**Kick-off: autonomous disinfection spraying robot**

Hospitals ask us for a self-driving machine that sprays disinfectant on handrails, doors and waiting-room seats at night, then returns to its charger. Their cleaning teams cannot reach every corridor. We build to order, one hospital at a time, about 20 a year. Colours, markings and openings change between orders, and a change must not need a new tool.

**Work**
- In one pass along a wall, 500 mm from the robot's body: seats at 500 mm, both faces of a handrail at 900 mm, doors up to 1,500 mm.
- Carry 20 L of water-based disinfectant, including dilute peroxide.
- Run 3.5 h on a charge at 180 W average.

**Building**
- Doorways are 1,100 mm clear; keep 50 mm free each side.
- Turn on the spot in an 1,800 mm corridor, with 100 mm free all round.
- Cross 10 mm sills and 1:12 ramps, also on wet floors.
- Stay under 1,600 mm high and 120 kg dry.

**Safety and handling**
- Travel at 0.5 m/s and stop within 300 mm, even down a wet ramp.
- Anyone can stop it by hand or foot; only a deliberate reset restarts it.
- Staff will push it by its upper part: 240 N there must do no damage. Nor may a 100 N sideways knock on anything that sticks out.
- A leak must reach neither the electronics nor the floor. Charging contacts are dead off the charger.
- One person changes the battery without lifting the robot.

**Money**
Works cost €20,000 each. One-off tooling €10,000 in all.

**Means**
We have an assembly hall, a test bay and a small machine room. Regular suppliers cover casting, moulding, forming, machining, sheet metal, welding, printing, gears, springs, extrusions, circuit boards and coating.

---

## What one pass along a wall demands

A rail's top, its underside and a door panel need three directions at once. The other hard cases are the doorway, the foot of a ramp, and a push high on a light machine.

| Question | Chosen | Alternative | Why it loses |
|---|---|---|---|
| Spray heights | three aimed heads | one head on a lift | stands at one height at a time, so it needs several passes |
| Drive wheels | each sprung in its own cradle | fixed to the frame | at a 1:12 foot the castors hold the axle 10.4 mm off the floor |
| Head joints | servo, 2.5:1 gears, hollow shaft | head directly on the servo | a 100 N knock puts 23 N m on its own bearings; hoses loop outside |
| Shells | printed | injection moulded | 15 shapes leave €670 a mould |

Ramp working: castor contacts lie 222 mm ahead of the axle and 282 mm behind it, so 222/12 × 282/504 = 10.4 mm.

## Three heads and an 1,100 mm door

Two heads share a mast on the deck, with tilt axes at 1,215 and 1,168 mm. The third stands on a side shelf at 546 mm and sprays up under the rail. The nozzle ends 242 mm from the tilt axis, so a 500 mm plume reaches 742 mm. A wall 500 mm from the body is 547 mm from the top axis and 359 mm from the low one. On it they cover:

- top: 1,215 + √(742² − 547²) = 1,716 mm
- bottom: 546 − 359 × tan 10° = 483 mm

With the low head level the robot is 1,039 mm wide, too much with 50 mm each side. The low tilt therefore runs from −10° to +80°. Raised, it leaves 330 + 554 = 884 mm.

## Wheels that stay on the floor

Two 150 mm wheels, one each side of the middle, turn the robot on the spot; four castors hold it level. Each cradle slides ±20 mm on two 16 mm shafts. Four springs press with 1.64 N/mm × 83 mm = 136 N each. With the cradles' own weight the drive wheels carry about 650 N.

## What each axis needs and has

| Axis | Need | Drive | Bearings |
|---|---|---|---|
| Wheels | ramp 120 × 9.81/12 = 98 N plus rolling; sill estimated at 320 N | 2 × 12 N m/0.075 m = 320 N rated, 667 N peak | 390 N at full bump × 49/12 = 1.6 kN of about 5 kN |
| Tilts | 1.2 kg × 9.81 × 0.243 m = 2.9 N m, even with all its mass at the snout's tip | 4.2 N m | 100 N × 233/12 = 1.9 kN of 2.6 kN |
| Upper pan | under 1 N m on a ramp | 4.2 N m | 240 N × 309/40 = 1.9 kN of 2.6 kN |
| Lower pan | less | 4.2 N m | 100 N × 400/40 = 1.0 kN of 2.6 kN, head at 80° up |

All five joints share one design. Only the two pans are longer, with bearings 40 mm apart: at the tilts' 12 mm, the 240 N push would put 5.6 kN on a bearing of the upper one, and a 100 N knock on the low head, raised to 80°, 3.1 kN on one of the lower. Each servo has a slip clutch that lets go at 3.5 × 2.5 = 8.75 N m at the joint. A worm drive would take a knock on its teeth.

The mast's housing bolts under a 12.7 mm bridge on two posts. Estimated stresses at 240 N are 87 MPa in the housing and 63 MPa in the bridge, still to be tested.

The lower pan's housing stands on four 65 mm pillars in the side shelf, which hangs 50 mm under the cabinet floor. The joint's length is gained downward, as a head set 28 mm higher would spray only from 546 + 28 − 63 = 511 mm. With the pan against its end stop, a 100 N knock puts up to 244 N across a pillar, and bends it with 244 × 32.5/53 = 150 MPa. Its M4 stud takes the same moment over half the pillar's 8 mm: 244 × 32.5/4 = 2.0 kN, or about 226 MPa. Both are still to be tested.

## Liquid above electronics

The tank stands in a closed tray over the electronics band. Leads and one hose cross the cabinet floor in sealed glands and a grommet, and a filtered fan blows into the band so that its gaps leak outward. Liquid runs through a normally closed valve above the full level, a strainer, a 3.5 bar pump, relief valve, three-way valve, flow meter and manifold to the nozzles. A leak sensor stops the pump. The tank valve is wired across the pump and shuts with it, so the tank cannot siphon.

## Pieces for twenty a year

The tooling limit allows formed tools only for the tank, deck and tray. The other made pieces need no tool of their own, so an order's own openings cost only a changed drawing.

| Pieces | Material | Process | What it asks of the shape |
|---|---|---|---|
| Chassis plate, cradles | mild steel S235 | laser, bend, tap | one plate thickness, 4.76 mm; M4 threads in the chassis |
| Skins, skirts, decks, brackets | aluminium 5052-H32 | laser, bend or roll | flat developments |
| Posts | aluminium 6063-T6 | saw, tap | one section throughout |
| Gap rails, standoffs | aluminium 6061-T6 | saw, drill, tap | stock sections |
| Joint housings | aluminium 6061-T6 | mill | bearing seats bored from one side |
| Bridge, turret plates, cheeks | aluminium 6061-T6 | laser, drill, tap | flat outlines |
| Wheel and joint shafts | stainless 303 | turn, drill, mill | shoulders; clip grooves on the joint shafts |
| Joint gears, pinions | stainless 420 | hob, harden, grind | ground bores |
| Manifold, nozzle bodies | stainless 316 | mill, turn | flat seats for seals |
| Tank | HDPE | rotational moulding | even wall, large radii |
| Deck, drip tray | ABS | vacuum forming, routing | 4° and 5° draft |
| Hoods, snouts, covers, duct | ASA | printing | 2.4 mm walls, heat-set inserts |

Bought: gearmotors with spring brakes, servos, castors, bearings, battery, pump, valves, fans, scanners, cameras, computer and safety units.

## Stopping it, and keeping people clear

A mushroom button on the deck and a strip across the front open a latching two-channel relay. Two laser scanners at opposite corners look out through a 31.75 mm gap and stop the robot for whatever enters their protective fields, about 230 mm up. The ramp-down takes 0.5 × 0.35/2 = 88 mm, about 130 mm with delays. The dock itself powers the charging relay, so the contacts are dead elsewhere.

## Hoses that turn with the heads

Each head needs a 6 mm hose, a 4 mm bus cable and a 3 mm camera lead. They pass through the 17 mm bores of the pan and tilt shafts. Glands and a grommet seal those that cross the cabinet floor.

## Building and servicing

Drives and joints are built on the bench. The chassis takes castors, cradles and standoffs; the guide bushes are tightened last, once each has settled on its shaft. Decks, electronics, cabinet floor, posts, plumbing and tank follow, then the top with its mast, the skins, the low head and the skirts.

The battery goes in last, as a drawer behind the front skirt: four skirt screws, the plugs and two tray screws release it. The three-way valve lies behind the rear hatch, where the drain hose is led out.

## Check against the brief

The model that follows lacks the changes called for below; all of them hold up its release.

| Target | Verdict |
|---|---|
| 500 to 1,500 mm in one pass | aim met, 483 to 1,716 mm; plume length to be tested |
| 20 L, also of dilute peroxide | volume met: 254 × 172 × 512 mm inside the tank is 22.4 L, less about 0.7 L at corners and strap grooves; HDPE, PP, EPDM and stainless 316 suit dilute peroxide, but the hoses' material is still to be specified for it |
| 3.5 h at 180 W | met on paper: 630 of 25.2 × 40 = 1,008 Wh |
| 1,100 mm doorway | met, 884 mm, low head raised; to be checked again with the wider base |
| 1,800 mm corridor | met: 2 × (715 + 100) = 1,630 mm, with the low head level |
| Under 1,600 mm high | met, 1,421 mm with the top head raised |
| 120 kg dry | met, 100 kg estimated |
| 10 mm sill, wet | to be tested: grip is only 0.3 × 650 = 195 N, and from rest a drive wheel climbs only 75 × (1 − cos 16.7°) = 3 mm, so sills over 3 mm must be taken rolling |
| 1:12 ramp, wet | met on paper: 98 N and about 24 N of rolling drag, against 0.3 × 520 = 156 N of grip at full droop |
| 0.5 m/s | met: 64 rpm at the wheel, of the drive's 100 |
| Stop in 300 mm | to be tested; 230 mm estimated down a wet ramp |
| Hand and foot stop, reset | hand stop and reset met: the button lies within 410 mm of every side, and the relay latches; the foot stop is at the front only, and stays open until the tail has its strip |
| 240 N push | strength to be tested; stability **missed** |
| 100 N knock | met on paper at the joints' bearings: 1.9 kN of 2.6 kN at the tilts, 1.0 kN at the low pan; the low pan's pillars to be tested, as are the low cheek's four foot screws, at 100 × 324/4/4 = 2.0 kN each |
| Leak | **missed**: the tray keeps about 5 L of 20, and the hoses to the heads run beside it; the tray must fill the cabinet floor between the posts and hold all 20 L, also on a ramp, with the leads crossing above that level; how those hoses pass clear of the electronics, and drain into a catch instead of onto the floor, is still open |
| Dead contacts | met: only the dock feeds the relay's coil, and a diode blocks the battery |
| Battery change | met by layout; handling 10 kg to be tested |
| €20,000; €10,000 tooling | not costed; quotes for the pieces, bought units and three formed tools, and the hours of assembly, must be added up before release; printed shells, laser-cut sheet and one joint design keep both sums down |
| New openings without a tool | met for sheet and printed pieces; the formed deck is routed |

The push is the main weakness. With the brakes locked and the tank empty, the robot tips forward at 981 N × 0.222/1.215 = 179 N at most, and its rear castors lift earlier. Staff must hold the brake release and push low. That is no cure: the castor contacts must stand more than 240 × 1.215/981 = 0.297 m from the centre of mass, measured level, on every side, however they swivel. The wider base, with a margin for the estimated weight and for the lean that the sprung drive wheels allow, has to be worked out against the doorway and the cradles' travel at the ramp.

Also open:

- The tail has no safety edge, so the robot backs at a creep. It could still back into someone lying below the scanners' plane, so the tail needs a strip too, across its full width, and the charging contacts must move clear of it so that the robot can still dock.
- The front strip alone stops it within its own stroke only up to 0.2 m/s. Above that, four ultrasonic sensors at the front must stop it for anyone lying below that plane. Two, 150 mm from the middle, would leave the corners 175 mm beside them, 37° off their axes at the 230 mm a stop may take. With the second pair 250 mm from the middle, the corners lie 75 mm beside it, 18° off. Their cover of the full width is still to be tested before release. One side skirt fits both sides, so the tail's corners have a sensor each as well; these don't replace its strip.
- A sudden loss of power makes it nod, as the brakes then close without a ramp-down. How far it dips with a full tank, also down a ramp, must be worked out, and the springs or brakes changed if anything can strike.
- Panned over the cabinet at 45° down, the middle snout passes 4.5 mm over the deck and only 2.3 mm over a post's cap. At the 5° overrun it would touch, so the controller must stop that tilt at 40° down there; this limit isn't in the model yet.

design.py (build123d, millimetres) builds the pieces and their assembly, and ends with product, the parts list, where each made piece names the folder of its shop programs. Part 1 of 5:

FILE: design.py
"""Autonomous disinfection spraying robot: a mobile base, a liquid cabinet and three fan-assisted spray heads.

The robot drives toward +y and sprays toward +x. Decks and panels are drawn at their heights over the floor.
"""
import math
from functools import cache

from build123d import *


# Stock
STRAP_T, SKIN_T, TRAY_T, SHEET_T, PLATE_T, SHELF_T, CHEEK_T, BRIDGE_T = 1.21, 1.52, 1.9, 3.04, 4.76, 6.35, 7.94, 12.7
WALL = 2.4  # printed shells
BOARD_T = 1.6
G18, G18_PITCH = 9.73, 0.907  # G1/8 pipe thread, ISO 228
PORT_DEPTH, SEAL_RING, SEAL_GAP, SPOT_FACE = 9, (13.5, 10, 1.2), 1, (15, 0.3)  # a G1/8 port's thread; its sealing ring, free and squeezed; the ring's seat
PITCH = {3: 0.5, 4: 0.7, 5: 0.8, 6: 1, 8: 1.25, G18: G18_PITCH}
CLEAR = {3: 3.4, 4: 4.5, 5: 5.5, 6: 6.6, 8: 9}  # clearance holes, ISO 273
INSERT_D, INSERT_L = 4, 4  # M3 heat-set insert
CLINCH_D = 5.4  # hole for an M4 self-clinching nut
SEAM = 1
EDGE_BREAK = 0.3  # on the cut edges of large sheets that a hand meets

# Body
WIDTH, CORNER = 650, 60
LENGTH = 700
HALF_X, HALF_Y = WIDTH / 2, LENGTH / 2
INNER_X, INNER_Y = HALF_X - SKIN_T, HALF_Y - SKIN_T
SKIRT_Z, CORNER_TOP, SKIRT_TOP, BASE_TOP, FLOOR_Z, RIM_Z, DECK_TOP = 50, 135, 168, 212, 400, 955, 970
STRIP_Z, STRIP_H, STRIP_T = 178, 24, 3
END_SEAM, BAND_SEAM = 214, 226
SIDE_SEAM, SKIN_SEAM = 240, 8
SKIRT_SCREW_Z, LIGHT_SCREW_Z = (90, 115), 174
BRACKET_W, BRACKET_LEG, BRACKET_PITCH, BRACKET_HOLE_IN, BRACKET_R = 40, 26, 20, 16, 7.2
LONG_CONTACT, SHORT_CONTACT, CONTACT_GAP = (162, 18), (58, 12), 1
LONG_CONTACT_Z, SHORT_CONTACT_Z, SHORT_CONTACT_X = (71, 135), 103, 52
CARRIER, CARRIER_Z, CARRIER_FOOT = (200, 6, 92), 57, (24, 34, 6)
CONTACT_PROUD, CONTACT_TAPS = 4.3, {LONG_CONTACT: (90, 62), SHORT_CONTACT: (34, 0)}  # pitch of the fixing screws, place of the terminal
TERMINAL_T, TERMINAL_BARREL = 0.8, (6.5, 11)
VENT, VENT_X, VENT_Z, VENT_PITCH = (46, 2.5), 171, 88, 5
CAMERA_SLOT, CAMERA_Z, DOCK_SLOT, DOCK_X, DOCK_Z = (82, 15), 336, (12, 40), 212, 293
LENS, LENS_X = (8, 0.8), (-26, -8, 22)
LAMP, LAMP_X, LAMP_Z, LAMP_PITCH, LAMP_EAR = (148, 26), 151, 429, 164, 3.5
SKIN_SCREW_X, SKIN_SCREW_Z = (-250, 0, 250), 460
HATCH, HATCH_R, HATCH_X, HATCH_Z, LOCK_X, LOCK_Z = (112, 192), 14, -202, 564, -242, 560
HINGE_X, HINGE_IN, HINGE_PITCH, HINGE_H = -132, 8, 110, 30
SONAR_D, SONAR_AT, SONAR_CORNER, SONAR_Z = 18, 150, 250, 153
KICK_STRIP, KICK_Z, KICK_PITCH = (WIDTH - 2 * CORNER, 50, 34), 67, 360  # across the whole flat front, castors included
STOP_HOLE, STOP_ROOM, STOP_AT = 22.3, 32, (60, -60)  # on the deck beyond the touch panel, in reach from every side
RESET_AT, RELEASE_AT = (-80, -60), (-125, -60)
AERIAL, AERIAL_STUD, AERIAL_AT = (48, 14), (12, 16), (-185, -60)
BAND_VENT, BAND_SCREW_Z, BAND_RAIL = (70, 4), 382, (500, 26, 22)
FILTER_MAT, MAT_SQUEEZE = (260, 98, 8), 2
DUCT, DUCT_FOOT = (256, 98, 28), (16, 4)  # between the mat and the fan: length, height, depth; its feet
DECK_T, DECK_OVER, DECK_DRAFT, DECK_R = 3, 3.5, 4, 5
TURRET_HOLE, TURRET_COLLAR, NECK_HOLE, LANCE_WAY, POST_WAY = 92, (104, 3), 80, 64, 16  # openings in the deck
TOUCH, TOUCH_AT, VESA, TOUCH_CABLE_X = (338, 210, 20), (-53, -215), 100, -285
TOUCH_POD, TOUCH_POD_X, TOUCH_STUB = (90, 14, 7), 116, (8, 16)  # on the bezel: a raised pod at the turret's end, an aerial stub at the other

# Reset and brake release buttons
BUTTON_BARREL = 19  # barrel thread, major diameter
BUTTON_HEAD = 22  # head diameter
BUTTON_HEAD_H = 2  # head height
BUTTON_BUTTON = 14.5  # button diameter
BUTTON_RAISE = 0.3  # how far the button stands above the head
BUTTON_TRAVEL = 2.5  # button travel
BUTTON_THREAD_L = 16  # threaded length behind the panel's front
BUTTON_DEPTH = 30  # depth behind the panel's front, without the tabs
BUTTON_TABS = [[-4.75, 0], [0, 0], [4.75, 0]]  # tabs' places, x and y
BUTTON_TAB_L = 7  # tab length
BUTTON_NUT = 22  # nut across flats
BUTTON_PANEL = 2  # panel thickness for which the nut is drawn
BUTTON_RING = []  # diameter of the light ring, on lit sizes

# Chassis
CASTOR_D, CASTOR_W, CASTOR_H, CASTOR_TRAIL = 75, 25, 100, 30
CASTOR_PLATE, CASTOR_T, CASTOR_HOLES, CASTOR_AT = (67, 77), 2.5, (51.5, 61.5), (238, 252)
RISER, RISER_T, RISER_BORE = (69.85, 80), 31.75, 25  # sawn from flat bar
CHASSIS, CHASSIS_R = (636, 676), 53
CHASSIS_Z = CASTOR_H + RISER_T
CHASSIS_TOP = CHASSIS_Z + PLATE_T
WHEEL_SLOT, CHASSIS_WINDOW, WINDOW_Y, TERMINAL_NOTCH, BASE_WINDOW = (52, 146), (270, 150), -180, (154, 26), (330, 440)
RAIL, RAIL_WALL, CORE = 31.75, 3.175, (470, 520)
RAIL_X, RAIL_Y = (CORE[0] - RAIL) / 2, (CORE[1] - RAIL) / 2
SIDE_STACK_Y, END_STACK_X, STANDOFF_AF, STANDOFF_TAP = 120, 185, 19.05, 20
BASE_DECK_Z = BASE_TOP - SHEET_T
BAND_DECK_Z = BASE_TOP + RAIL
BAND_Z = BAND_DECK_Z + SHEET_T
FLOOR_TOP = FLOOR_Z + SHEET_T
TOP_PLATE_Z = DECK_TOP - DECK_T - SHEET_T
LIDAR_AT, LIDAR_D, LIDAR_BODY, LIDAR_PITCH = (262, 290), 50, 54, 44
BATTERY, BATTERY_Y, TRAY_Z, BATTERY_HOLES = (276, 215, 105), 175, 56, (220, 160)
BATTERY_SOCKETS, BATTERY_SOCKET_Z, SOCKET_PROUD = ((-60, 36, 20), (60, 16, 12)), 84, 6  # power and data, on the front face: place, width, height
BAY_W, TRAY_W, TRAY_L, SLIDE_W, SLIDE_L, SLIDE_X = 296, 288, 220, 22, 186, 160
TRAY_REAR, TRAY_FRONT = BATTERY_Y - TRAY_L / 2, BATTERY_Y + TRAY_L / 2
BAY_Y, SLIDE_Y = TRAY_REAR - 5, TRAY_REAR + SLIDE_L / 2
LIP, LIP_Y, LIP_EAR, LIP_GRIP = (260, 64), TRAY_FRONT + 22, 24, (90, 24)  # the tray's front: width and height, inner face, height of its ears, finger slot
TRAY_SCREW_Z = TRAY_Z + LIP[1] - LIP_EAR / 2
STOP_LEG, STOP_HOLES = 44, (24, 36)  # the angles under the chassis that the ears are screwed to
STUD, STUD_HEAD, STUD_THREAD, STUD_IN = (5, 10), (9, 4), (3, 2, 8), 14  # shoulder screw: shoulder; head; neck, its length, the thread's; from the tray's rear edge
STUD_SLOT, STUD_MOUTH = 5.5, 10
SLIDE_SCREW_PITCH = 110
LEAD_CLIP, LEAD_CLIP_Y = (20, 20, 16), 280  # the battery's leads hang under the base deck
GROMMET_HOLE, GROMMET_BORE, SMALL_HOLE, CORD_HOLE, CORD_BORE = 50, 42, 12, 25, 4.6

# Wheel drives and suspension
WHEEL_D, WHEEL_W, TRACK = 150, 40, 500
AXLE_Z = WHEEL_D / 2
CRADLE_X, CRADLE_Y, CRADLE_Z, CRADLE_FOOT = 172, 75, 33, 50
CRADLE_TOP = CRADLE_Z + PLATE_T
DRIVE_D, DRIVE_PILOT, DRIVE_PCD, DRIVE_SHAFT, DRIVE_KEY = 62, 38, 54, 14, 5
PILOT_L, SLIP = 3.5, 0.02  # the motor's pilot in the housing; what a slide fit takes off the shaft
HOUSING_D, HOUSING_L, WHEEL_BEARING_Z = 66, 57, 23
WHEEL_BEARING = (20, 42, 12)  # 6004
WHEEL_RING_Z = WHEEL_BEARING_Z + 2 * WHEEL_BEARING[2]
WHEEL_GROOVE = (44.5, 1.85)  # DIN 472, 42 mm
SLEEVE_D, SEAL_W, SOCKET_D, SOCKET_Z, SOCKET_DEPTH = 25, 7, 25, 4, 16
HUB_Z = (TRACK - WHEEL_W) / 2 - CRADLE_X
WHEEL_KEY, KEY_DEPTH = (6, 28), 3.5  # DIN 6885 A
TRAVEL, GUIDE_AT, GUIDE_D, GUIDE_FOOT, STOP_CAP = 20, (202, 56), 16, 28, (26, 4)  # the foot and the crest of an 8 degree ramp take 17.5 of the travel
BUSH_D, BUSH_L, BUSH_FLANGE, BUSH_PCD = 28, 70, (48, 6), 38  # LMF16L: long, as it takes the cradle's tilting moment
GUIDE_STEP = CHASSIS_TOP + BUSH_FLANGE[1] - BUSH_L - TRAVEL - CRADLE_TOP
GUIDE_L = CHASSIS_TOP + BUSH_FLANGE[1] + TRAVEL - CRADLE_TOP
# Four springs of 1.64 N/mm press with 136 N each: the drive wheels carry 650 N of 960 (1160 with a full tank), and 520 N at full droop.
# A 10 mm sill takes 320 N from rest with a full tank, and dry tyres give 390; on a wet floor (mu 0.3) it is taken rolling, at 0.2 m/s or more.
# The castors hold the body level up to 66 N m (87 with a full tank); a stop pitches it with 55 N m (74). Only a loss of power makes it nod.
SPRING_D, SPRING_WIRE, SPRING_COILS, SPRING_FREE = 36, 3, 14, 177
SPRING_L = CHASSIS_Z - CRADLE_TOP

# Cabinet frame and liquid system
POST, POST_Y, POST_SLOT, POST_LIP, POST_ROOM = 30, (-265, 0, 265), 8.2, 2.2, (16.5, 9)  # 3030 profile, slot 8
POST_X, POST_TAP = INNER_X - POST / 2, 22
PEG, PEG_IN = (8, 10), 13  # stands in a post's inner slot, so that the post can't turn
POST_SCREW_Z, FLANGE_W, FLANGE_TOP, SIDE_TAB, SIDE_TAB_Y = (470, 890), 520, 474, (120, 30), 165
FLOOR_CABLE_AT, FLOOR_HOSE_AT, DECK_SCREW_AT = (255, -185), (255, 0), ((-280, -120), (280, -40), (-280, 200), (280, 200))
DRIP_TRAY, DRIP_T, DRIP_R = (410, 462, 43), 3.2, 30  # closed: it keeps 5 L beside the tank, and is sponged out through the hatch
LEAK_SENSOR, LEAK_AT = (30, 18, 10), (80, -80)
DRAIN_COIL, DRAIN_COIL_AT = 150, (-90, -125)  # the drain hose lies coiled in the tray
TANK, TANK_R, TANK_WALL, TANK_X = (262, 180, 520), 28, 4, -58
TANK_NECK, TANK_MOUTH, LANCE_D, LANCE_X, LANCE_HOLE = (72, 54), 50, 25, 90, 32
LANCE_FOOT = TANK_WALL - TANK[2]  # on its 2 mm seal it sucks 2 mm over the floor, and leaves 0.1 L
TANK_GROOVE, STRAP_Z, STRAP_W, STRAP_EAR = (5, 36), (150, 410), 25, 30
PUMP_PLATE_Z, PUMP_PLATE_H = 500, 330
PUMP_PLATE_Y = POST / 2
TANK_PAD, TANK_PAD_Z, TANK_GAP = (190, 25, 10), (610, 750), 7  # the straps squeeze the foam by 30%
TANK_Y = PUMP_PLATE_Y + SHEET_T + TANK_GAP + TANK[1] / 2
TANK_Z = FLOOR_TOP + DRIP_T
MANIFOLD, MANIFOLD_AT, MANIFOLD_PORTS, MANIFOLD_BORE, MANIFOLD_PITCH = (120, 22.225, 38.1), (60, 720), (-36, 0, 36), 8.8, 72
VALVE_AT, STRAINER_AT, VALVE_Y = (-157, 635), (-185, 565), -150  # close behind the hatch, over the tray
VALVE_WEB_X, VALVE_BRACKET, VALVE_BRACKET_Z = -115, (104, 28, 120), 600  # face, foot and height
PUMP_AT, RELIEF_AT, METER_AT = (-30, 610), (70, 600), (185, 600)
TANK_VALVE_AT, TONGUE = (-40, 920), (90, 34)  # above the full level of 883; the pump plate's tongue: width, and height over the valve
SERVICE_AT, SERVICE, ISOLATOR_Z = (-215, -262), (80, 36, 135), 505

# Pan and tilt joints, with heights from the shaft's foot
SHAFT_BORE, PILOT, FOOT, FOOT_PCD, SHOULDER_D = 17, (22, 4), (50, 13), 39, 28.5
JOINT_BEARING = (25, 37, 7)  # 6805
MODULE, GEAR_TEETH, PINION_TEETH, GEAR_W, BACKLASH, GEAR_SINK = 1, 60, 24, 8, 0.1, (7.5, 3.5)
CENTRES = MODULE * (GEAR_TEETH + PINION_TEETH) / 2
JOINT_Z, JOINT_T, BOSS_D, JOINT_LIP, BEARING_SPACER = 23, 6, 44, (34, 1.5), 5
JOINT_TOP = JOINT_Z + JOINT_T
BEARING_Z = JOINT_Z + JOINT_LIP[1]
RING_Z = BEARING_Z + 2 * JOINT_BEARING[2] + BEARING_SPACER
SHAFT_END, BOSS_END = RING_Z + 3.5, RING_Z + 4
MAST_REACH = 28
SHAFT_GROOVE, BOSS_GROOVE = (23.9, 1.3), (38.6, 1.6)  # DIN 471, 25 mm; snap ring SB 37
JOINT_HOLES, NOSE_HOLES = ((-28, -26), (-28, 26), (8, -38), (8, 38)), ((68, -18), (68, 6))
SERVO, SERVO_END, SERVO_SPIGOT, SERVO_SHAFT, SERVO_HOLES = (38, 62, 34), 19, 28, 8, ((-11, 15), (11, 15), (-11, -38), (11, -38))
PINION_HUB, PINION_FILLET, SERVO_SINK = (16, 5.5), 0.8, (6, 3.2)
SERVO_KEY, KEY_TOP, KEYWAY_TOP = (2, 12), 4.8, 5  # DIN 6885 A 2 x 2; heights from the axis
STOP_R, STOP_PIN, STOP_HOLE_D, STOP_SLOT, OVERRUN = 24, 4, 3.98, (5, 3), 5
PAN_RANGE, TILT_RANGE = 60, 45
TOUCH_SPACER, PAN_STANDOFF, SHELF_SPACER, BOARD_SPACER = 12, 65, 50, 6

# Turrets. Places on a turret count from its pan axis and the underside of its plate.
UPPER_AT, LOWER_AT = (224, -200), (415, 0)
BRIDGE_Z, BRIDGE_X, BRIDGE_WINDOW = TOP_PLATE_Z - BRIDGE_T, 162, 16  # it lies on two posts under the top plate: underside, inner edge, room for a clinch nut
GEAR_WAY, PINION_WAY = 66, 30
UPPER_Z = BRIDGE_Z + JOINT_Z
SHELF_TOP = FLOOR_Z - SHELF_SPACER
LOWER_Z = SHELF_TOP + PAN_STANDOFF + JOINT_TOP
UPPER_PIVOT, MIDDLE_PIVOT, LOWER_PIVOT = (54, 241), (42, 194), (51, 102)
UPPER_TILT, MIDDLE_TILT, LOWER_TILT = -24, -40, 35
DRUM_D, DRUM_H, DRUM_SCREW_Z, DRUM_SCREW_ANGLES = 208, 107, 42, (-55, -145, 140)
DRUM_SKIRT, DRUM_FLARE = 0.5, (3, 8)  # below the turret's plate; the blend at its foot
DRUM_NEAR_SLOPE, DRUM_FAR_SLOPE = (14, 72), (-8, 22)  # where the roof begins to fall, and its height at the rim
COLUMN_X, COLUMN_Y, COLUMN_CHAMFER, CAP_Z, CAP_TOP = (-86, 8), 44, -42, 175, 287
MAST_Y, MAST_FRONT, MAST_R, MAST_FOOT_X, MAST_TIES = 22.5, 66, 29, (16, 37, 58), ((58, 30), (58, 140), (18, 258))
LUG_W, LUG_LEG = 20, 28
PEDESTAL_D, PEDESTAL_Z, PEDESTAL_TOP, SHELF_COVER_H = 168, -34, 20, 58
SHELF_W = PEDESTAL_D + 2
SHELF_HOLE_X, SHELF_HOLE_Y, SHELF_WAY, SHELF_NOTCH_Z = (232, 282), 45, 60, 340
SHELF_DRAIN, SHELF_DRAIN_AT, SHELF_GASKET = (8, 36), (336, 42), (6, 1.5)
LOWER_MAST_Y, LOWER_MAST_W, LOWER_FOOT_X, LOWER_COVER_H = 46, 68, (-28, -18, 18, 28), 22
LOWER_TIES, CABLE_NOTCH = ((-24, 32), (34, 44)), (22, 14)

# Spray head: x along the spray, from the tilt axis
HOOD_ROWS = ((-68, 38, 32), (-59, 55, 46), (-45, 65, 55), (-22, 71, 63), (6, 72, 68), (36, 72, 70), (66, 72, 72), (94, 71, 73))  # x, half width, half height
HOOD_FRONT, HOOD_PARTING, HOOD_SCREWS, HOOD_TIES = 84, 0.5, ((30, -11), (30, -30)), ((-44, -21), (-44, 21), (70, 60))
HOOD_DRAIN, HOOD_DRAIN_X = (6, 24), -48
HEAD_Y = 74.5  # from the head's middle to its mast
FRAME_X, FRAME_H, FRAME_LEG_Y, FRAME_LEG = 82, 132, -60, (22, -40, 16)
SNOUT_ROWS = ((86, 60), (126, 56), (138, 46), (243, 31))  # x, radius
SNOUT_RIBS, SNOUT_RIB, SNOUT_HOLES = 12, (4, 4), (60, 120)
GRIP_PITCH, INTAKE, INTAKE_X, INTAKE_SPREAD = 45, (24, 10.5), 100, 7  # two air slots between each two grips of the collar
NOZZLE_HUB, NOZZLE_D, NOZZLE_X, NOZZLE_GROOVE, NOZZLE_HEX = (28, 15), 16, 220, (15.2, 1.1), (19, 5)
VISOR, VISOR_X, VISOR_Z, VISOR_SCREW, VISOR_SEAT, EYE_X = (126, 66, 8), 95, 68, (110, 11), 34, 178
FAN, FAN_T, FAN_PITCH, FAN_BORE, FAN_WAY_Z, FAN_GAP, BAFFLE_X = 80, 25, 71.5, 76, 49, 12, 115
GROMMET_NOTCH = 17  # in the snout's flange
EYE_WAY, EYE_WAY_Z = 6, 62.5  # open slot for the camera's lead
EYE_BODY, EYE_SOCKET, EYE_SOCKET_Z, EYE_PLUG = (20, 24, 17), (8, 7), -6.5, (10, 32)  # M8 socket and plug, IEC 61076-2-104, with 14 mm to unplug
HEAD_BOARD, HEAD_BOARD_AT, HEAD_BOARD_HOLES = (44, 52), (46, -12), ((-12, -21), (9, 21))
HEAD_PLUGS = {"bus": (-17, 0), "servo": (-6, 21), "fan": (17, 10)}

# Electronics: place on the deck, then size
POWER_BOARD_AT, POWER_BOARD = (-125, -150), (130, 90)
SPRAY_BOARD_AT, SPRAY_BOARD = (120, -150), (120, 80)
POWER_PLUGS = {"converter": (-47, 37), "regulator": (-29, 37), "24 V": (-8, 37), "spray": (10, 37), "relay": (23, 37), "hub": (36, 37), "driver": (49, 37),
               "battery": (-40, -36), "dock": (6, -37), "dock sense": (33, -37), "docked": (48, -37)}
SPRAY_PLUGS = {"upper head": (-38, 33), "middle head": (-18, 33), "lower head": (2, 33), "upper pan": (20, 33), "lower pan": (36, 33), "supply": (-52, 8), "computer": (53, 12), "leak": (53, -18),
               **{name: (11 * k - 45, -33) for k, name in enumerate(("pump", "valve 1", "valve 2", "valve 3", "fan", "lamp 1", "lamp 2", "meter", "level"))}}
BOARD_EDGE, AIR_OUTLET_AT, OUTLET_MAT = 5, (0, -160), (96, 96, 8)
COMPUTER_AT, COMPUTER = (-90, 140), (190, 140, 55, 2)  # a case's fourth number: its rows of sockets
DRIVER_AT, DRIVER = (118, 150), (140, 95, 32, 1)
RELAY_AT, RELAY = (-125, 25), (110, 45, 70, 2)
GUARD_AT, GUARD = (0, 270), (110, 45, 70, 2)  # the safety controller
CONTACTORS_AT, CONTACTOR = ((-150, -50), (-65, -50)), (50, 45, 55, 3)
FUSE_AT, FUSE = (-150, -88), (50, 24, 26, 1)
CONVERTER_AT, CONVERTER = (140, 20), (75, 60, 30, 1)
REGULATOR_AT, REGULATOR = (130, -58), (100, 70, 35, 1)
HUB_AT, HUB = (0, -278), (130, 36, 22, 1)
SOCKET_PITCH = 16
EAR, SENSOR_DEPTH, SENSOR_RAIL = 8, 25, (450, 26, 108)

# Hoses and leads: their diameters, and their places side by side in bores and glands
HOSE_D, BUS_D, USB_D, FAN_LEAD_D, BEND = 6, 4, 3, 3, 3.3  # 6 x 4 tube; power and bus cable; shielded camera lead; bend radius in diameters
LINES = {"hose": HOSE_D, "bus": BUS_D, "camera": USB_D}
TILT_BORE = {"hose": (0, 3.2), "bus": (-3, -3.2), "camera": (3, -3.2)}
UPPER_BORE = {"hose": (0, 5.2), "bus": (6.1, 0), "camera": (5.2, 4.2)}  # the middle head's lie opposite, the column camera's in the middle
LOWER_BORE = {"hose": -3.2, "bus": 2, "camera": 5.7}
GLAND, GLAND_R = (58, 10), 17
RIGHT_LEADS = {"upper pan": 3.5, "level": 3, "valve 1": 3.5, "valve 2": 3.5, "valve 3": 3.5, "pump": 4, "meter": 3, "leak": 3, "column camera": USB_D, "lamp 2": 3,
               "upper head": BUS_D, "upper head camera": USB_D, "middle head": BUS_D, "middle head camera": USB_D}
LEFT_LEADS = {"return": 8, "stop": 4, "reset": 3.5, "release": 3.5, "aerial": 3, "feed": 8, "touch": 5, "lamp 1": 3}

UP, DOWN, RIGHT, LEFT, FRONT, REAR = (0, 0, 1), (0, 0, -1), (1, 0, 0), (-1, 0, 0), (0, 1, 0), (0, -1, 0)
ON = (Align.CENTER, Align.CENTER, Align.MIN)
UNDER = (Align.CENTER, Align.CENTER, Align.MAX)


# ---------------------------------------------------------------- helpers
def spots(way, points):
    """Places whose z axis points along way: where a screw's head bears."""
    return [Location(Plane(p, x_dir=(0, 1, 0) if abs(way[0]) == 1 else (1, 0, 0), z_dir=way)) for p in points]


def among(places, inner):
    return [a * b for a in places for b in inner]


def grid(dx, dy, z=0, at=(0, 0)):
    return [(at[0] + i * dx / 2, at[1] + j * dy / 2, z) for i in (-1, 1) for j in (-1, 1)]


def polar(radius, angle):
    return radius * math.cos(math.radians(angle)), radius * math.sin(math.radians(angle))


def ring(pcd, z=0):
    return [(*polar(pcd / 2, 45 + 90 * k), z) for k in range(4)]


def drill(places, d, depth):
    with Locations(*places):
        Cylinder(d / 2, depth, align=UNDER, mode=Mode.SUBTRACT)


def tap(places, d, depth):
    """A blind thread, with its core hole three pitches deeper."""
    drill(places, d, depth)
    drill(places, round(d - PITCH[d], 1), depth + 3 * PITCH[d])


def countersink(places, d):
    """For ISO 10642 heads."""
    with Locations(*places):
        Cone(d / 2, 1.125 * d, 0.625 * d, align=UNDER, mode=Mode.SUBTRACT)


def rod(place, d, length, mode=Mode.ADD):
    with Locations(place):
        Cylinder(d / 2, length, align=ON, mode=mode)


def block(low, high, mode=Mode.ADD):
    with Locations(tuple(min(a, b) for a, b in zip(low, high))):
        Box(*(abs(b - a) for a, b in zip(low, high)), align=Align.MIN, mode=mode)


def level(z):
    return Plane.XY.offset(z)


def across(y):
    """The upright plane at y, with the robot's x and z; its normal is -y."""
    return Plane.XZ.offset(-y)


def rounded(plane, size, r, places=((0, 0),)):
    with BuildSketch(plane) as sketch:
        with Locations(*places):
            if 2 * r >= min(size):
                SlotOverall(max(size), min(size), rotation=90 * (size[1] > size[0]))
            else:
                RectangleRounded(*size[:2], r)
    return sketch.sketch


def hexagon(plane, af):
    with BuildSketch(plane) as sketch:
        RegularPolygon(af / 2, 6, major_radius=False)
    return sketch.sketch


def outline(plane, points, radii=0):
    """A polygon, with one radius or a radius for each corner."""
    radii = radii if isinstance(radii, (list, tuple)) else [radii] * len(points)
    turn = sum(a[0] * b[1] - a[1] * b[0] for a, b in zip(points, [*points[1:], points[0]]))
    with BuildSketch(plane) as sketch:
        Polygon(*(points if turn > 0 else points[::-1]), align=None)
        for point, r in zip(points, radii):
            if r:
                fillet(sketch.vertices().sort_by_distance((*point, 0))[0], r)
    return sketch.sketch


def bent(plane, points, t, radii=None):
    """Section of a sheet with square bends. points follow one face; the metal lies to their left; radii are inside."""
    ways = [(Vector(b) - Vector(a)).normalized() for a, b in zip(points, points[1:])]
    lefts = [Vector(-w.Y, w.X) * t for w in ways]
    shifts = [lefts[0], *(a + b for a, b in zip(lefts, lefts[1:])), lefts[-1]]
    other = [tuple(Vector(p) + s)[:2] for p, s in zip(points, shifts)]
    bends = [(r, a.cross(b).Z > 0) for r, a, b in zip(radii or [t] * len(ways), ways, ways[1:])]
    near = [0, *(r + t * left for r, left in bends), 0]
    far = [0, *(r + t * (not left) for r, left in bends), 0]
    return outline(plane, [*points, *other[::-1]], near + far[::-1])


def flange(face_at, way, width, base, reach, t):
    """A flange with its bend. face_at: the middle of its outer face; base: the sheet's far face; reach: the height of its free edge."""
    rise = 1 if reach > base else -1
    out = Vector(way)
    plane = Plane((*face_at, base), x_dir=out, z_dir=out.cross(Vector(0, 0, rise)))
    extrude(bent(plane, [(-3 * t, 0), (0, 0), (0, abs(reach - base))], t), amount=width / 2, both=True)


def relief(face_at, way, width, base, t):
    """Clears the sheet where a flange will be bent, with a round-ended relief at each side."""
    plane = Plane((*face_at, base - 2 * t), x_dir=way, z_dir=UP)
    extrude(rounded(plane, (10 * t, 1.5 * t), t, [(1.5 * t, s * (width + 1.5 * t) / 2) for s in (-1, 1)]), amount=4 * t, mode=Mode.SUBTRACT)
    with Locations(plane * Pos(1.5 * t, 0)):
        Box(8 * t, width + t, 4 * t, align=ON, mode=Mode.SUBTRACT)


def break_edges(sheet, t, edge):
    """Chamfers a sheet's outline and openings on both faces. Round holes stay square, for screw heads and clinch nuts."""
    through = lambda e: math.isclose(e.length, t, abs_tol=0.001)
    if edge:
        cuts = sheet.faces().filter_by(lambda f: any(through(e) for e in f.edges()))
        chamfer([e for e in cuts.edges() if not e.is_closed and not through(e)], edge)


def turned(profile):
    """Revolves (radius, height) points about z."""
    revolve(outline(Plane.XZ, profile), Axis.Z)


def teeth(plane, count):
    """Involute spur teeth of 20 degrees, one of them on the x axis."""
    pitch = MODULE * count / 2
    base, root, tip = pitch * math.cos(math.radians(20)), pitch - 1.25 * MODULE, pitch + MODULE
    involute = lambda r: math.degrees(math.tan(a := math.acos(min(base / r, 1))) - a)
    half = lambda r: 90 / count - math.degrees(BACKLASH / 2 / pitch) + involute(pitch) - involute(r)
    flank = (root, pitch, tip)
    with BuildSketch(plane) as sketch:
        with BuildLine():
            for k in range(count):
                a = 360 * k / count
                ThreePointArc(*[polar(r, a - half(r)) for r in flank])
                ThreePointArc(polar(tip, a - half(tip)), polar(tip, a), polar(tip, a + half(tip)))
                ThreePointArc(*[polar(r, a + half(r)) for r in flank[::-1]])
                Line(polar(root, a + half(root)), polar(root, a + 360 / count - half(root)))
        make_face()
    return sketch.sketch


# ---------------------------------------------------------------- places and hole patterns
ENDS = [Rot(0, 0, 0), Rot(0, 0, 180)]  # rear and front, or right and left
CASTORS = [Pos(p) for p in grid(2 * CASTOR_AT[0], 2 * CASTOR_AT[1], CASTOR_H)]
CASTOR_SCREWS = spots(DOWN, grid(*CASTOR_HOLES, -CASTOR_T))
DRIVES = among(ENDS, [Location(Plane((CRADLE_X, 0, AXLE_Z), x_dir=FRONT, z_dir=RIGHT))])
DRIVE_SCREWS = spots(UP, ring(DRIVE_PCD, HOUSING_L))
GUIDES = among(ENDS, [Pos(GUIDE_AT[0], s * GUIDE_AT[1]) for s in (-1, 1)])
CRADLE_SCREWS = among(GUIDES, spots(DOWN, [(0, 0, CRADLE_Z)]))
BUSH_SCREWS = among(GUIDES, spots(UP, ring(BUSH_PCD, CHASSIS_TOP + 2)))
STACKS = [Pos(p) for p in grid(2 * RAIL_X, 2 * SIDE_STACK_Y) + grid(2 * END_STACK_X, 2 * RAIL_Y)]
TRAY_TOP = CHASSIS_TOP + CHEEK_T + TRAY_T
TRAY_STOPS = [Pos(s * SLIDE_X, LIP_Y) for s in (-1, 1)]
STOP_SCREWS = spots(UP, [(0, -y, CHASSIS_TOP) for y in STOP_HOLES])
TRAY_SCREW = spots(FRONT, [(0, TRAY_T, TRAY_SCREW_Z)])
TRAY_STUDS = [Pos(s * SLIDE_X, TRAY_REAR + STUD_IN, CHASSIS_TOP) for s in (-1, 1)]
LEAD_CLIPS = spots(DOWN, [(x, LEAD_CLIP_Y, BASE_DECK_Z) for x, _, _ in BATTERY_SOCKETS])
SLIDE_SCREWS = spots(UP, grid(2 * SLIDE_X, SLIDE_SCREW_PITCH, CHASSIS_TOP + CHEEK_T, (0, SLIDE_Y)))
BATTERY_SCREWS = spots(DOWN, grid(*BATTERY_HOLES, TRAY_Z, (0, BATTERY_Y)))
END_BRACKETS = among(ENDS, [Pos(s * END_SEAM, -INNER_Y) for s in (-1, 1)])
SIDE_BRACKETS = among(ENDS, [Pos(INNER_X, s * SIDE_SEAM) * Rot(0, 0, 90) for s in (-1, 1)])
BRACKET_SCREWS = spots(UP, [(s * BRACKET_PITCH / 2, BRACKET_HOLE_IN, BASE_TOP) for s in (-1, 1)])
PANEL_SCREWS = spots(DOWN, [(s * (END_SEAM - BRACKET_PITCH / 2), BRACKET_HOLE_IN - INNER_Y, SKIRT_Z) for s in (-1, 1)])
FRONT_SKIRT_SCREWS = spots(REAR, [(s * (END_SEAM - BRACKET_PITCH / 2), -HALF_Y, z) for s in (-1, 1) for z in SKIRT_SCREW_Z])
SIDE_SKIRT_SCREWS = spots(RIGHT, [(HALF_X, s * (SIDE_SEAM - BRACKET_PITCH / 2), z) for s in (-1, 1) for z in SKIRT_SCREW_Z])
LIGHT_SCREWS = [p for s in (-1, 1) for p in spots((s, 0, 0), [(s * HALF_X, k * BRACKET_PITCH / 2 - SIDE_SEAM, LIGHT_SCREW_Z) for k in (-1, 1)])]
SIDE_SONARS = spots(RIGHT, [(HALF_X, s * SONAR_AT, SONAR_Z) for s in (-1, 1)]) + [p for s in (-1, 1) for p in spots((0, s, 0), [(SONAR_CORNER, s * HALF_Y, SONAR_Z)])]
END_SONARS = spots(REAR, [(s * SONAR_AT, -HALF_Y, SONAR_Z) for s in (-1, 1)])
KICK_SCREWS = spots(FRONT, [(s * KICK_PITCH / 2, -INNER_Y, KICK_Z) for s in (-1, 1)])
CONTACT_Y = CHEEK_T - CONTACT_PROUD - HALF_Y
LONG_CONTACTS = [p * end for p, end in zip(spots(REAR, [(0, CONTACT_Y, z) for z in LONG_CONTACT_Z]), ENDS)]
SHORT_CONTACTS = [p * end for p, end in zip(spots(REAR, [(s * SHORT_CONTACT_X, CONTACT_Y, SHORT_CONTACT_Z) for s in (-1, 1)]), ENDS)]
CARRIER_SCREWS = spots(UP, [(s * (CARRIER[0] - CARRIER_FOOT[0]) / 2, CONTACT_Y + CARRIER_FOOT[1] - 10, CHASSIS_TOP + CARRIER_FOOT[2]) for s in (-1, 1)])
LIDARS = among(ENDS, [Pos(-LIDAR_AT[0], -LIDAR_AT[1], BASE_DECK_Z)])
LIDAR_SCREWS = among(LIDARS, spots(UP, grid(LIDAR_PITCH, LIDAR_PITCH, SHEET_T)))
BAND_PANEL_SCREWS = spots(UP, [(s * 150, 12 - HALF_Y, BAND_Z + SKIN_T) for s in (-1, 1)])
BAND_COVER_SCREWS = spots(RIGHT, [(HALF_X, s * SIDE_TAB_Y + k * 45, BAND_SCREW_Z) for s in (-1, 1) for k in (-1, 1)])
BAND_RAIL_SCREWS = spots(UP, [(k * (BAND_RAIL[0] / 2 - 10), BRACKET_HOLE_IN - INNER_Y, FLOOR_TOP) for k in (-1, 0, 1)])
SENSOR_Y = SENSOR_DEPTH - INNER_Y
SENSOR_RAIL_SCREWS = spots(UP, [(s * 110, SENSOR_Y + 16, BAND_Z + TRAY_T) for s in (-1, 1)])
SENSOR_SCREWS = spots(FRONT, [(s * 22.5, SENSOR_Y + TRAY_T, CAMERA_Z) for s in (-1, 1)] + [(s * DOCK_X, SENSOR_Y + TRAY_T, DOCK_Z + k * 12) for s in (-1, 1) for k in (-1, 1)])
POSTS = [Pos(s * POST_X, y) for s in (-1, 1) for y in POST_Y]
LONG_POSTS, SHORT_POSTS = POSTS[:3] + POSTS[5:], POSTS[3:5]  # the short ones carry the turret's bridge
PEGS = [Pos(s * (POST_X - PEG_IN), y, FLOOR_TOP) for s in (-1, 1) for y in POST_Y]
POST_SCREWS = [p for y in POST_Y for s in (-1, 1) for p in spots((s, 0, 0), [(s * HALF_X, y, z) for z in POST_SCREW_Z])]
SKIN_SCREWS = spots(REAR, [(x, -HALF_Y, SKIN_SCREW_Z) for x in SKIN_SCREW_X])
LAMPS = spots(REAR, [(s * LAMP_X, SHEET_T - INNER_Y, LAMP_Z) for s in (-1, 1)])
LAMP_SCREWS = among(LAMPS, spots(DOWN, [(s * LAMP_PITCH / 2, 0, -LAMP_EAR) for s in (-1, 1)]))
HINGES = [Pos(HINGE_X, HINGE_IN - HALF_Y, HATCH_Z + s * HINGE_PITCH / 2) for s in (-1, 1)]
LOCK = spots(REAR, [(LOCK_X, -HALF_Y, LOCK_Z)])[0]
GLANDS = [Pos(s * FLOOR_CABLE_AT[0], FLOOR_CABLE_AT[1], FLOOR_TOP) for s in (1, -1)]
STOP, RESET, RELEASE, AERIAL_PLACE = (Pos(*at, DECK_TOP) for at in (STOP_AT, RESET_AT, RELEASE_AT, AERIAL_AT))
DECK_SCREWS = spots(UP, [(*p, DECK_TOP) for p in DECK_SCREW_AT])
TOUCH_SCREWS = spots(DOWN, grid(VESA, VESA, TOP_PLATE_Z, TOUCH_AT))
SHELF_SCREWS = spots(UP, [(x, s * SHELF_HOLE_Y, FLOOR_TOP) for x in SHELF_HOLE_X for s in (-1, 1)])
SHELF_COVER_SCREWS = spots(DOWN, [(x, s * y, SHELF_TOP - SHELF_T) for x, y in ((HALF_X + 12, 74), (LOWER_AT[0] + 24, 72)) for s in (-1, 1)])
PUMP_PLATE_SCREWS = spots(FRONT, [(s * POST_X, PUMP_PLATE_Y + SHEET_T, PUMP_PLATE_Z + z) for s in (-1, 1) for z in (25, PUMP_PLATE_H - 25)])
STRAP_X = TANK[0] / 2 - TANK_GROOVE[0] + STRAP_T
STRAPS = [Pos(TANK_X, PUMP_PLATE_Y + SHEET_T, TANK_Z + z) for z in STRAP_Z]
STRAP_SCREWS = spots(FRONT, [(s * (STRAP_X + STRAP_EAR - 11), STRAP_T, 0) for s in (-1, 1)])
PUMP, RELIEF, METER, MANIFOLD_PLACE = spots(REAR, [(x, PUMP_PLATE_Y, z) for x, z in (PUMP_AT, RELIEF_AT, METER_AT, MANIFOLD_AT)])
STRAINER = spots(REAR, [(STRAINER_AT[0], VALVE_Y, STRAINER_AT[1])])[0]
VALVE = spots(REAR, [(VALVE_AT[0], VALVE_Y, VALVE_AT[1])])[0] * Rot(0, 0, 180)  # its inlet faces the pump
TANK_VALVE = spots(REAR, [(TANK_VALVE_AT[0], PUMP_PLATE_Y, TANK_VALVE_AT[1])])[0] * Rot(0, 0, 90)
VALVE_BRACKET_SCREWS = spots(REAR, [(VALVE_WEB_X + VALVE_BRACKET[1] - 10, PUMP_PLATE_Y - SHEET_T, VALVE_BRACKET_Z + s * (VALVE_BRACKET[2] / 2 - 15)) for s in (-1, 1)])
PUMP_SCREWS = spots(UP, grid(60, 76, 7))
CLIP_SCREWS = spots(UP, [(s * 24, 0, 5) for s in (-1, 1)])
MANIFOLD_SCREWS = spots(UP, [(s * MANIFOLD_PITCH / 2, -12, MANIFOLD[1]) for s in (-1, 1)])
PORTS = spots(FRONT, [(x, MANIFOLD[2] / 2, MANIFOLD[1] / 2) for x in MANIFOLD_PORTS])
MANIFOLD_ENDS = [spots((s, 0, 0), [(s * MANIFOLD[0] / 2, 0, MANIFOLD[1] / 2)])[0] for s in (-1, 1)]
SERVICE_SCREWS = spots(UP, [(SERVICE_AT[0] + s * 25, SERVICE_AT[1] - 24, FLOOR_TOP + SHEET_T) for s in (-1, 1)])
ISOLATOR = spots(REAR, [(SERVICE_AT[0], SERVICE_AT[1] - SHEET_T, ISOLATOR_Z)])[0]


def corner_screws(side):
    return (spots(REAR, [(side * (END_SEAM + BRACKET_PITCH / 2), -HALF_Y, z) for z in SKIRT_SCREW_Z])
            + spots((side, 0, 0), [(side * HALF_X, -SIDE_SEAM - BRACKET_PITCH / 2, z) for z in SKIRT_SCREW_Z]))


def contact_screws(size):
    return spots(DOWN, [(s * CONTACT_TAPS[size][0] / 2, 0, -CARRIER[1]) for s in (-1, 1)])


def terminal(size):
    """The lead is screwed straight onto the copper, so that no plastic lies in its clamp."""
    return spots(DOWN, [(CONTACT_TAPS[size][1], 0, 0)])


def behind(screws, grip):
    """Places of clinch nuts: on the far face of the sheet that these screws reach through so much grip."""
    return among(screws, spots(DOWN, [(0, 0, -grip - SHEET_T)]))


def ear_screws(size):
    """Two screws for a small case, four for a large one."""
    rows = (-1, 1) if size[1] > 80 else (0,)
    return spots(UP, [(s * (size[0] / 2 + EAR), k * (size[1] / 2 - 15), 2) for s in (-1, 1) for k in rows])


def sockets(size):
    """The rows of sockets along a case's top."""
    length, width, height, rows = size
    count = (length - 10) // SOCKET_PITCH
    return [((k - (count - 1) / 2) * SOCKET_PITCH, 10 + 11 * row - width / 2, height) for row in range(rows) for k in range(count)]


def gland_holes(leads):
    return {name: polar(GLAND_R, 360 * k / len(leads)) for k, name in enumerate(leads)}


def board_holes(size):
    return [p[:2] for p in grid(size[0] - 2 * BOARD_EDGE, size[1] - 2 * BOARD_EDGE)]


CONTACT_SCREWS = among(LONG_CONTACTS, contact_screws(LONG_CONTACT)) + among(SHORT_CONTACTS, contact_screws(SHORT_CONTACT))
TERMINALS = among(LONG_CONTACTS, terminal(LONG_CONTACT)) + among(SHORT_CONTACTS, terminal(SHORT_CONTACT))
CASES = [(COMPUTER_AT, COMPUTER), (DRIVER_AT, DRIVER), (RELAY_AT, RELAY), *((at, CONTACTOR) for at in CONTACTORS_AT), (FUSE_AT, FUSE), (CONVERTER_AT, CONVERTER), (REGULATOR_AT, REGULATOR), (GUARD_AT, GUARD)]
CASE_SCREWS = [Pos(*at, BAND_Z) * p for at, size in CASES for p in ear_screws(size)]
BOARD_POSTS = [Pos(at[0] + x, at[1] + y, BAND_Z) for at, size in ((POWER_BOARD_AT, POWER_BOARD), (SPRAY_BOARD_AT, SPRAY_BOARD)) for x, y in board_holes(size)]
HUB_SCREWS = among([Pos(*HUB_AT, CHASSIS_TOP)], ear_screws(HUB))
FAN_SCREWS = spots(UP, grid(FAN_PITCH, FAN_PITCH, FAN_T))
AIR_Z = BAND_Z + DUCT[1] / 2
BAND_FAN = spots(RIGHT, [(FILTER_MAT[2] - MAT_SQUEEZE + DUCT[2] - INNER_X, 0, AIR_Z)])[0]  # blows filtered air in, so that every gap of the band leaks outward
DUCT_INSERTS = spots(UP, grid(FAN_PITCH, FAN_PITCH))
DUCT_SCREWS = spots(FRONT, [(s * (DUCT[0] + DUCT_FOOT[0]) / 2, DUCT_FOOT[1] - DUCT[1] / 2, -DUCT[2] / 2) for s in (-1, 1)])
PLUMBING_SCREWS = among([STRAINER, VALVE, RELIEF, METER, TANK_VALVE], CLIP_SCREWS)
ISOLATOR_SCREWS = among([ISOLATOR], ear_screws((48, 48)))
CLINCHED = {
    "Electronics deck-1": behind(CASE_SCREWS, 2) + behind(among([BAND_FAN], DUCT_SCREWS), DUCT_FOOT[1]) + behind(among(ENDS, BAND_PANEL_SCREWS), SKIN_T) + behind(among(ENDS, SENSOR_RAIL_SCREWS), TRAY_T),
    "Cabinet floor-1": behind(among(ENDS, SKIN_SCREWS + BAND_COVER_SCREWS), SKIN_T) + behind(SERVICE_SCREWS, SHEET_T),
    "Switch bracket-1": behind(ISOLATOR_SCREWS, 2),
    "Top plate-1": behind(DECK_SCREWS, DECK_T),
    "Pump plate-1": behind(among(STRAPS, STRAP_SCREWS), STRAP_T) + behind(among([PUMP], PUMP_SCREWS), 7) + behind(PLUMBING_SCREWS[4:], 5) + behind(among([MANIFOLD_PLACE], MANIFOLD_SCREWS), MANIFOLD[1])
    + behind(VALVE_BRACKET_SCREWS, SHEET_T),
    "Valve bracket-1": behind(PLUMBING_SCREWS[:4], 5),
    **{f"Band rail-{k + 1}": behind(among([end], BAND_RAIL_SCREWS), SHEET_T) for k, end in enumerate(ENDS)},
}

# Turrets, heads and joints. The middle head hangs on the far cheek: its mechanism is the same, turned over.
UPPER, LOWER = Pos(*UPPER_AT, UPPER_Z), Pos(*LOWER_AT, LOWER_Z)
PIVOTS = [UPPER * Pos(UPPER_PIVOT[0], -MAST_Y - HEAD_Y, UPPER_PIVOT[1]), UPPER * Pos(MIDDLE_PIVOT[0], MAST_Y + HEAD_Y, MIDDLE_PIVOT[1]),
          LOWER * Pos(LOWER_PIVOT[0], LOWER_MAST_Y - HEAD_Y, LOWER_PIVOT[1])]
TILTS, TILT_MIDDLES, FLIPS = (UPPER_TILT, MIDDLE_TILT, LOWER_TILT), (0, 0, LOWER_TILT), (0, 180, 0)
HEADS = [p * Rot(0, -a, 0) for p, a in zip(PIVOTS, TILTS)]
FRAMES = [h * Rot(f, 0, 0) for h, f in zip(HEADS, FLIPS)]
IN_HEAD = spots(REAR, [(0, HEAD_Y, 0)])[0]
HOUSINGS = [UPPER * Rot(0, 0, 135) * Rot(180, 0, 0), LOWER * Rot(180, 0, 0), *(f * IN_HEAD for f in FRAMES)]
SHAFT_TURNS = [180, 180, *((m - a) * (-1 if f else 1) for m, a, f in zip(TILT_MIDDLES, TILTS, FLIPS))]
SHAFTS = [h * Rot(0, 0, a) for h, a in zip(HOUSINGS, SHAFT_TURNS)]
SERVOS = [h * Pos(CENTRES, 0, JOINT_TOP) for h in HOUSINGS]
PINIONS = [h * Pos(CENTRES, 0, FOOT[1]) * Rot(0, 0, (180 - a * GEAR_TEETH) / PINION_TEETH) for h, a in zip(HOUSINGS, SHAFT_TURNS)]
GEAR_SCREWS = spots(UP, ring(FOOT_PCD, FOOT[1] + GEAR_W - GEAR_SINK[1]))
SERVO_SCREWS = spots(DOWN, [(CENTRES + x, y, JOINT_Z + SERVO_SINK[1]) for x, y in SERVO_HOLES])
SET_SCREW = spots(RIGHT, [(KEY_TOP + 4, 0, GEAR_W + PINION_HUB[1] / 2)])[0]  # bears on the key
JOINT_REACHES = (MAST_REACH, MAST_REACH, 0, 0, 0)  # both pans are long
JOINT_BEARINGS = [h * Pos(0, 0, BEARING_Z + k * (JOINT_BEARING[2] + BEARING_SPACER + reach)) for h, reach in zip(HOUSINGS, JOINT_REACHES) for k in range(2)]
UPPER_PAN_SCREWS = among(HOUSINGS[:1], spots(DOWN, [(*p, JOINT_Z - BRIDGE_T - SHEET_T) for p in JOINT_HOLES]))
LOWER_PAN_SCREWS = among(HOUSINGS[1:2], spots(UP, [(*p, JOINT_TOP + PAN_STANDOFF + SHELF_T) for p in JOINT_HOLES]))
FRAME_SCREWS = among([IN_HEAD], spots(UP, [(*p, JOINT_TOP + SHEET_T) for p in JOINT_HOLES]))
NOSE_SCREWS = spots(DOWN, [(*p, JOINT_Z) for p in NOSE_HOLES])
HEAD_FAN = spots(RIGHT, [(FRAME_X + FAN_GAP, 0, 0)])[0]
FAN_POSTS = among([HEAD_FAN], spots(UP, grid(FAN_PITCH, FAN_PITCH, -FAN_GAP)))
HOSE_WAY, FAN_LEAD_WAY = spots(RIGHT, [(FRAME_X, 0, s * FAN_WAY_Z) for s in (1, -1)])
SNOUT_SCREWS = spots(RIGHT, [(SNOUT_ROWS[0][0], y, z) for y, z, _ in grid(*SNOUT_HOLES)])
HOOD_SCREW_SPOTS = spots(REAR, [(x, FRAME_LEG_Y - 4, z) for x, z in HOOD_SCREWS])
HOOD_TIE_SPOTS = spots(UP, [(x, y, HOOD_PARTING + 6) for x, y in HOOD_TIES])
HEAD_BOARD_PLACE = Location(Plane((HEAD_BOARD_AT[0], FRAME_LEG_Y + SHEET_T + BOARD_SPACER, HEAD_BOARD_AT[1]), x_dir=RIGHT, z_dir=FRONT))
HEAD_BOARD_POSTS = [HEAD_BOARD_PLACE * Pos(x, y, -BOARD_SPACER) for x, y in HEAD_BOARD_HOLES]

VISOR_SCREWS = spots(UP, [(VISOR_SCREW[0], s * VISOR_SCREW[1], VISOR_Z + WALL) for s in (-1, 1)])
EYE = Pos(EYE_X, 0, VISOR_Z)
EYE_SCREWS = spots(UP, [(0, s * 8, WALL) for s in (-1, 1)])
EYE_BACK = spots(LEFT, [(-EYE_BODY[0] / 2, 0, EYE_SOCKET_Z)])[0]
COLUMN_EYE = Pos(COLUMN_X[0] + 22, COLUMN_Y - 18, CAP_TOP - WALL) * Rot(0, 0, 90)
NOZZLE = spots(RIGHT, [(NOZZLE_X, 0, 0)])[0]
LYING = Plane(Vector(), x_dir=FRONT, z_dir=DOWN)  # the mast spacer is drawn lying, as it is printed
MAST_SCREWS = spots(DOWN, [(x, s * (MAST_Y - CHEEK_T / 2), 0) for s in (-1, 1) for x in MAST_FOOT_X])
MAST_TIE_SCREWS = spots(REAR, [(x, -MAST_Y, z) for x, z in MAST_TIES])
LOWER_MAST_SCREWS = spots(DOWN, [(x, LOWER_MAST_Y + CHEEK_T / 2, 0) for x in LOWER_FOOT_X])
LOWER_TIE_SCREWS = spots(FRONT, [(x, LOWER_MAST_Y + CHEEK_T + LOWER_COVER_H, z) for x, z in LOWER_TIES])
LUG_X = DRUM_D / 2 - WALL - 2
LUGS = [Rot(0, 0, a) for a in DRUM_SCREW_ANGLES]
DRUM_SCREW = spots(RIGHT, [(DRUM_D / 2, 0, DRUM_SCREW_Z)])
LUG_SCREWS = spots(UP, [(LUG_X - LUG_LEG + 8, s * 5, CHEEK_T + PLATE_T) for s in (-1, 1)])
CAP_SCREWS = spots(LEFT, [(COLUMN_X[0], s * 18, CAP_Z + 8) for s in (-1, 1)])
PEDESTAL_SCREWS = among([Rot(0, 0, a) for a in (30, 150, 270)], spots(RIGHT, [(PEDESTAL_D / 2, 0, CHEEK_T / 2)]))


# ---------------------------------------------------------------- chassis and suspension
def make_chassis_plate(edge=EDGE_BREAK):
    with BuildPart() as plate:
        extrude(rounded(level(CHASSIS_Z), CHASSIS, CHASSIS_R), amount=PLATE_T)
        for size, places in ((WHEEL_SLOT, [(s * TRACK / 2, 0) for s in (-1, 1)]), ((BAY_W, LENGTH), [(0, BAY_Y + HALF_Y)]), (CHASSIS_WINDOW, [(0, WINDOW_Y)]),
                             ((TERMINAL_NOTCH[0], 2 * TERMINAL_NOTCH[1]), [(0, -CHASSIS[1] / 2)]), ((50, 36), [(s * 62, 0) for s in (-1, 1)])):
            extrude(rounded(level(CHASSIS_Z), size, 10, places), amount=PLATE_T, mode=Mode.SUBTRACT)
        top = [Pos(0, 0, CHASSIS_TOP)]
        drill(among(GUIDES, top), BUSH_D + 0.4, PLATE_T)
        drill(among(STACKS, top), CLEAR[8], PLATE_T)
        for screws, d in ((among(CASTORS, CASTOR_SCREWS), CLEAR[6]), (among(TRAY_STOPS, STOP_SCREWS), CLEAR[4]), (BUSH_SCREWS + SLIDE_SCREWS + TRAY_STUDS + CARRIER_SCREWS + HUB_SCREWS, 4)):
            drill(screws, d, 2 * RISER_T)
        break_edges(plate, PLATE_T, edge)
    return plate.part


def make_castor_riser():
    with BuildPart() as riser:
        Box(*RISER, RISER_T, align=ON)
        rod(Pos(), RISER_BORE, RISER_T, Mode.SUBTRACT)
        drill(CASTOR_SCREWS, CLEAR[6], CASTOR_T + RISER_T)
    return riser.part


def make_wheel_cradle():
    top, inner = AXLE_Z + HOUSING_D / 2, CRADLE_X - PLATE_T
    with BuildPart() as cradle:  # one for each wheel; its foot reaches under the guides, close to the tyre
        extrude(bent(Plane.XZ, [(inner, top), (inner, CRADLE_Z), (CRADLE_X + CRADLE_FOOT, CRADLE_Z)], PLATE_T), amount=CRADLE_Y, both=True)
        for s in (-1, 1):
            shoulder = [(s * CRADLE_Y, AXLE_Z - 10), (s * CRADLE_Y, top), (s * HOUSING_D / 2, top)]
            extrude(outline(Plane.YZ.offset(inner), shoulder), amount=PLATE_T, mode=Mode.SUBTRACT)
        drill(DRIVES[:1], DRIVE_PILOT + 0.5, PLATE_T)
        drill(among(DRIVES[:1], spots(UP, ring(DRIVE_PCD))), CLEAR[5], PLATE_T)
        drill(CRADLE_SCREWS[:2], CLEAR[6], PLATE_T)
    return cradle.part
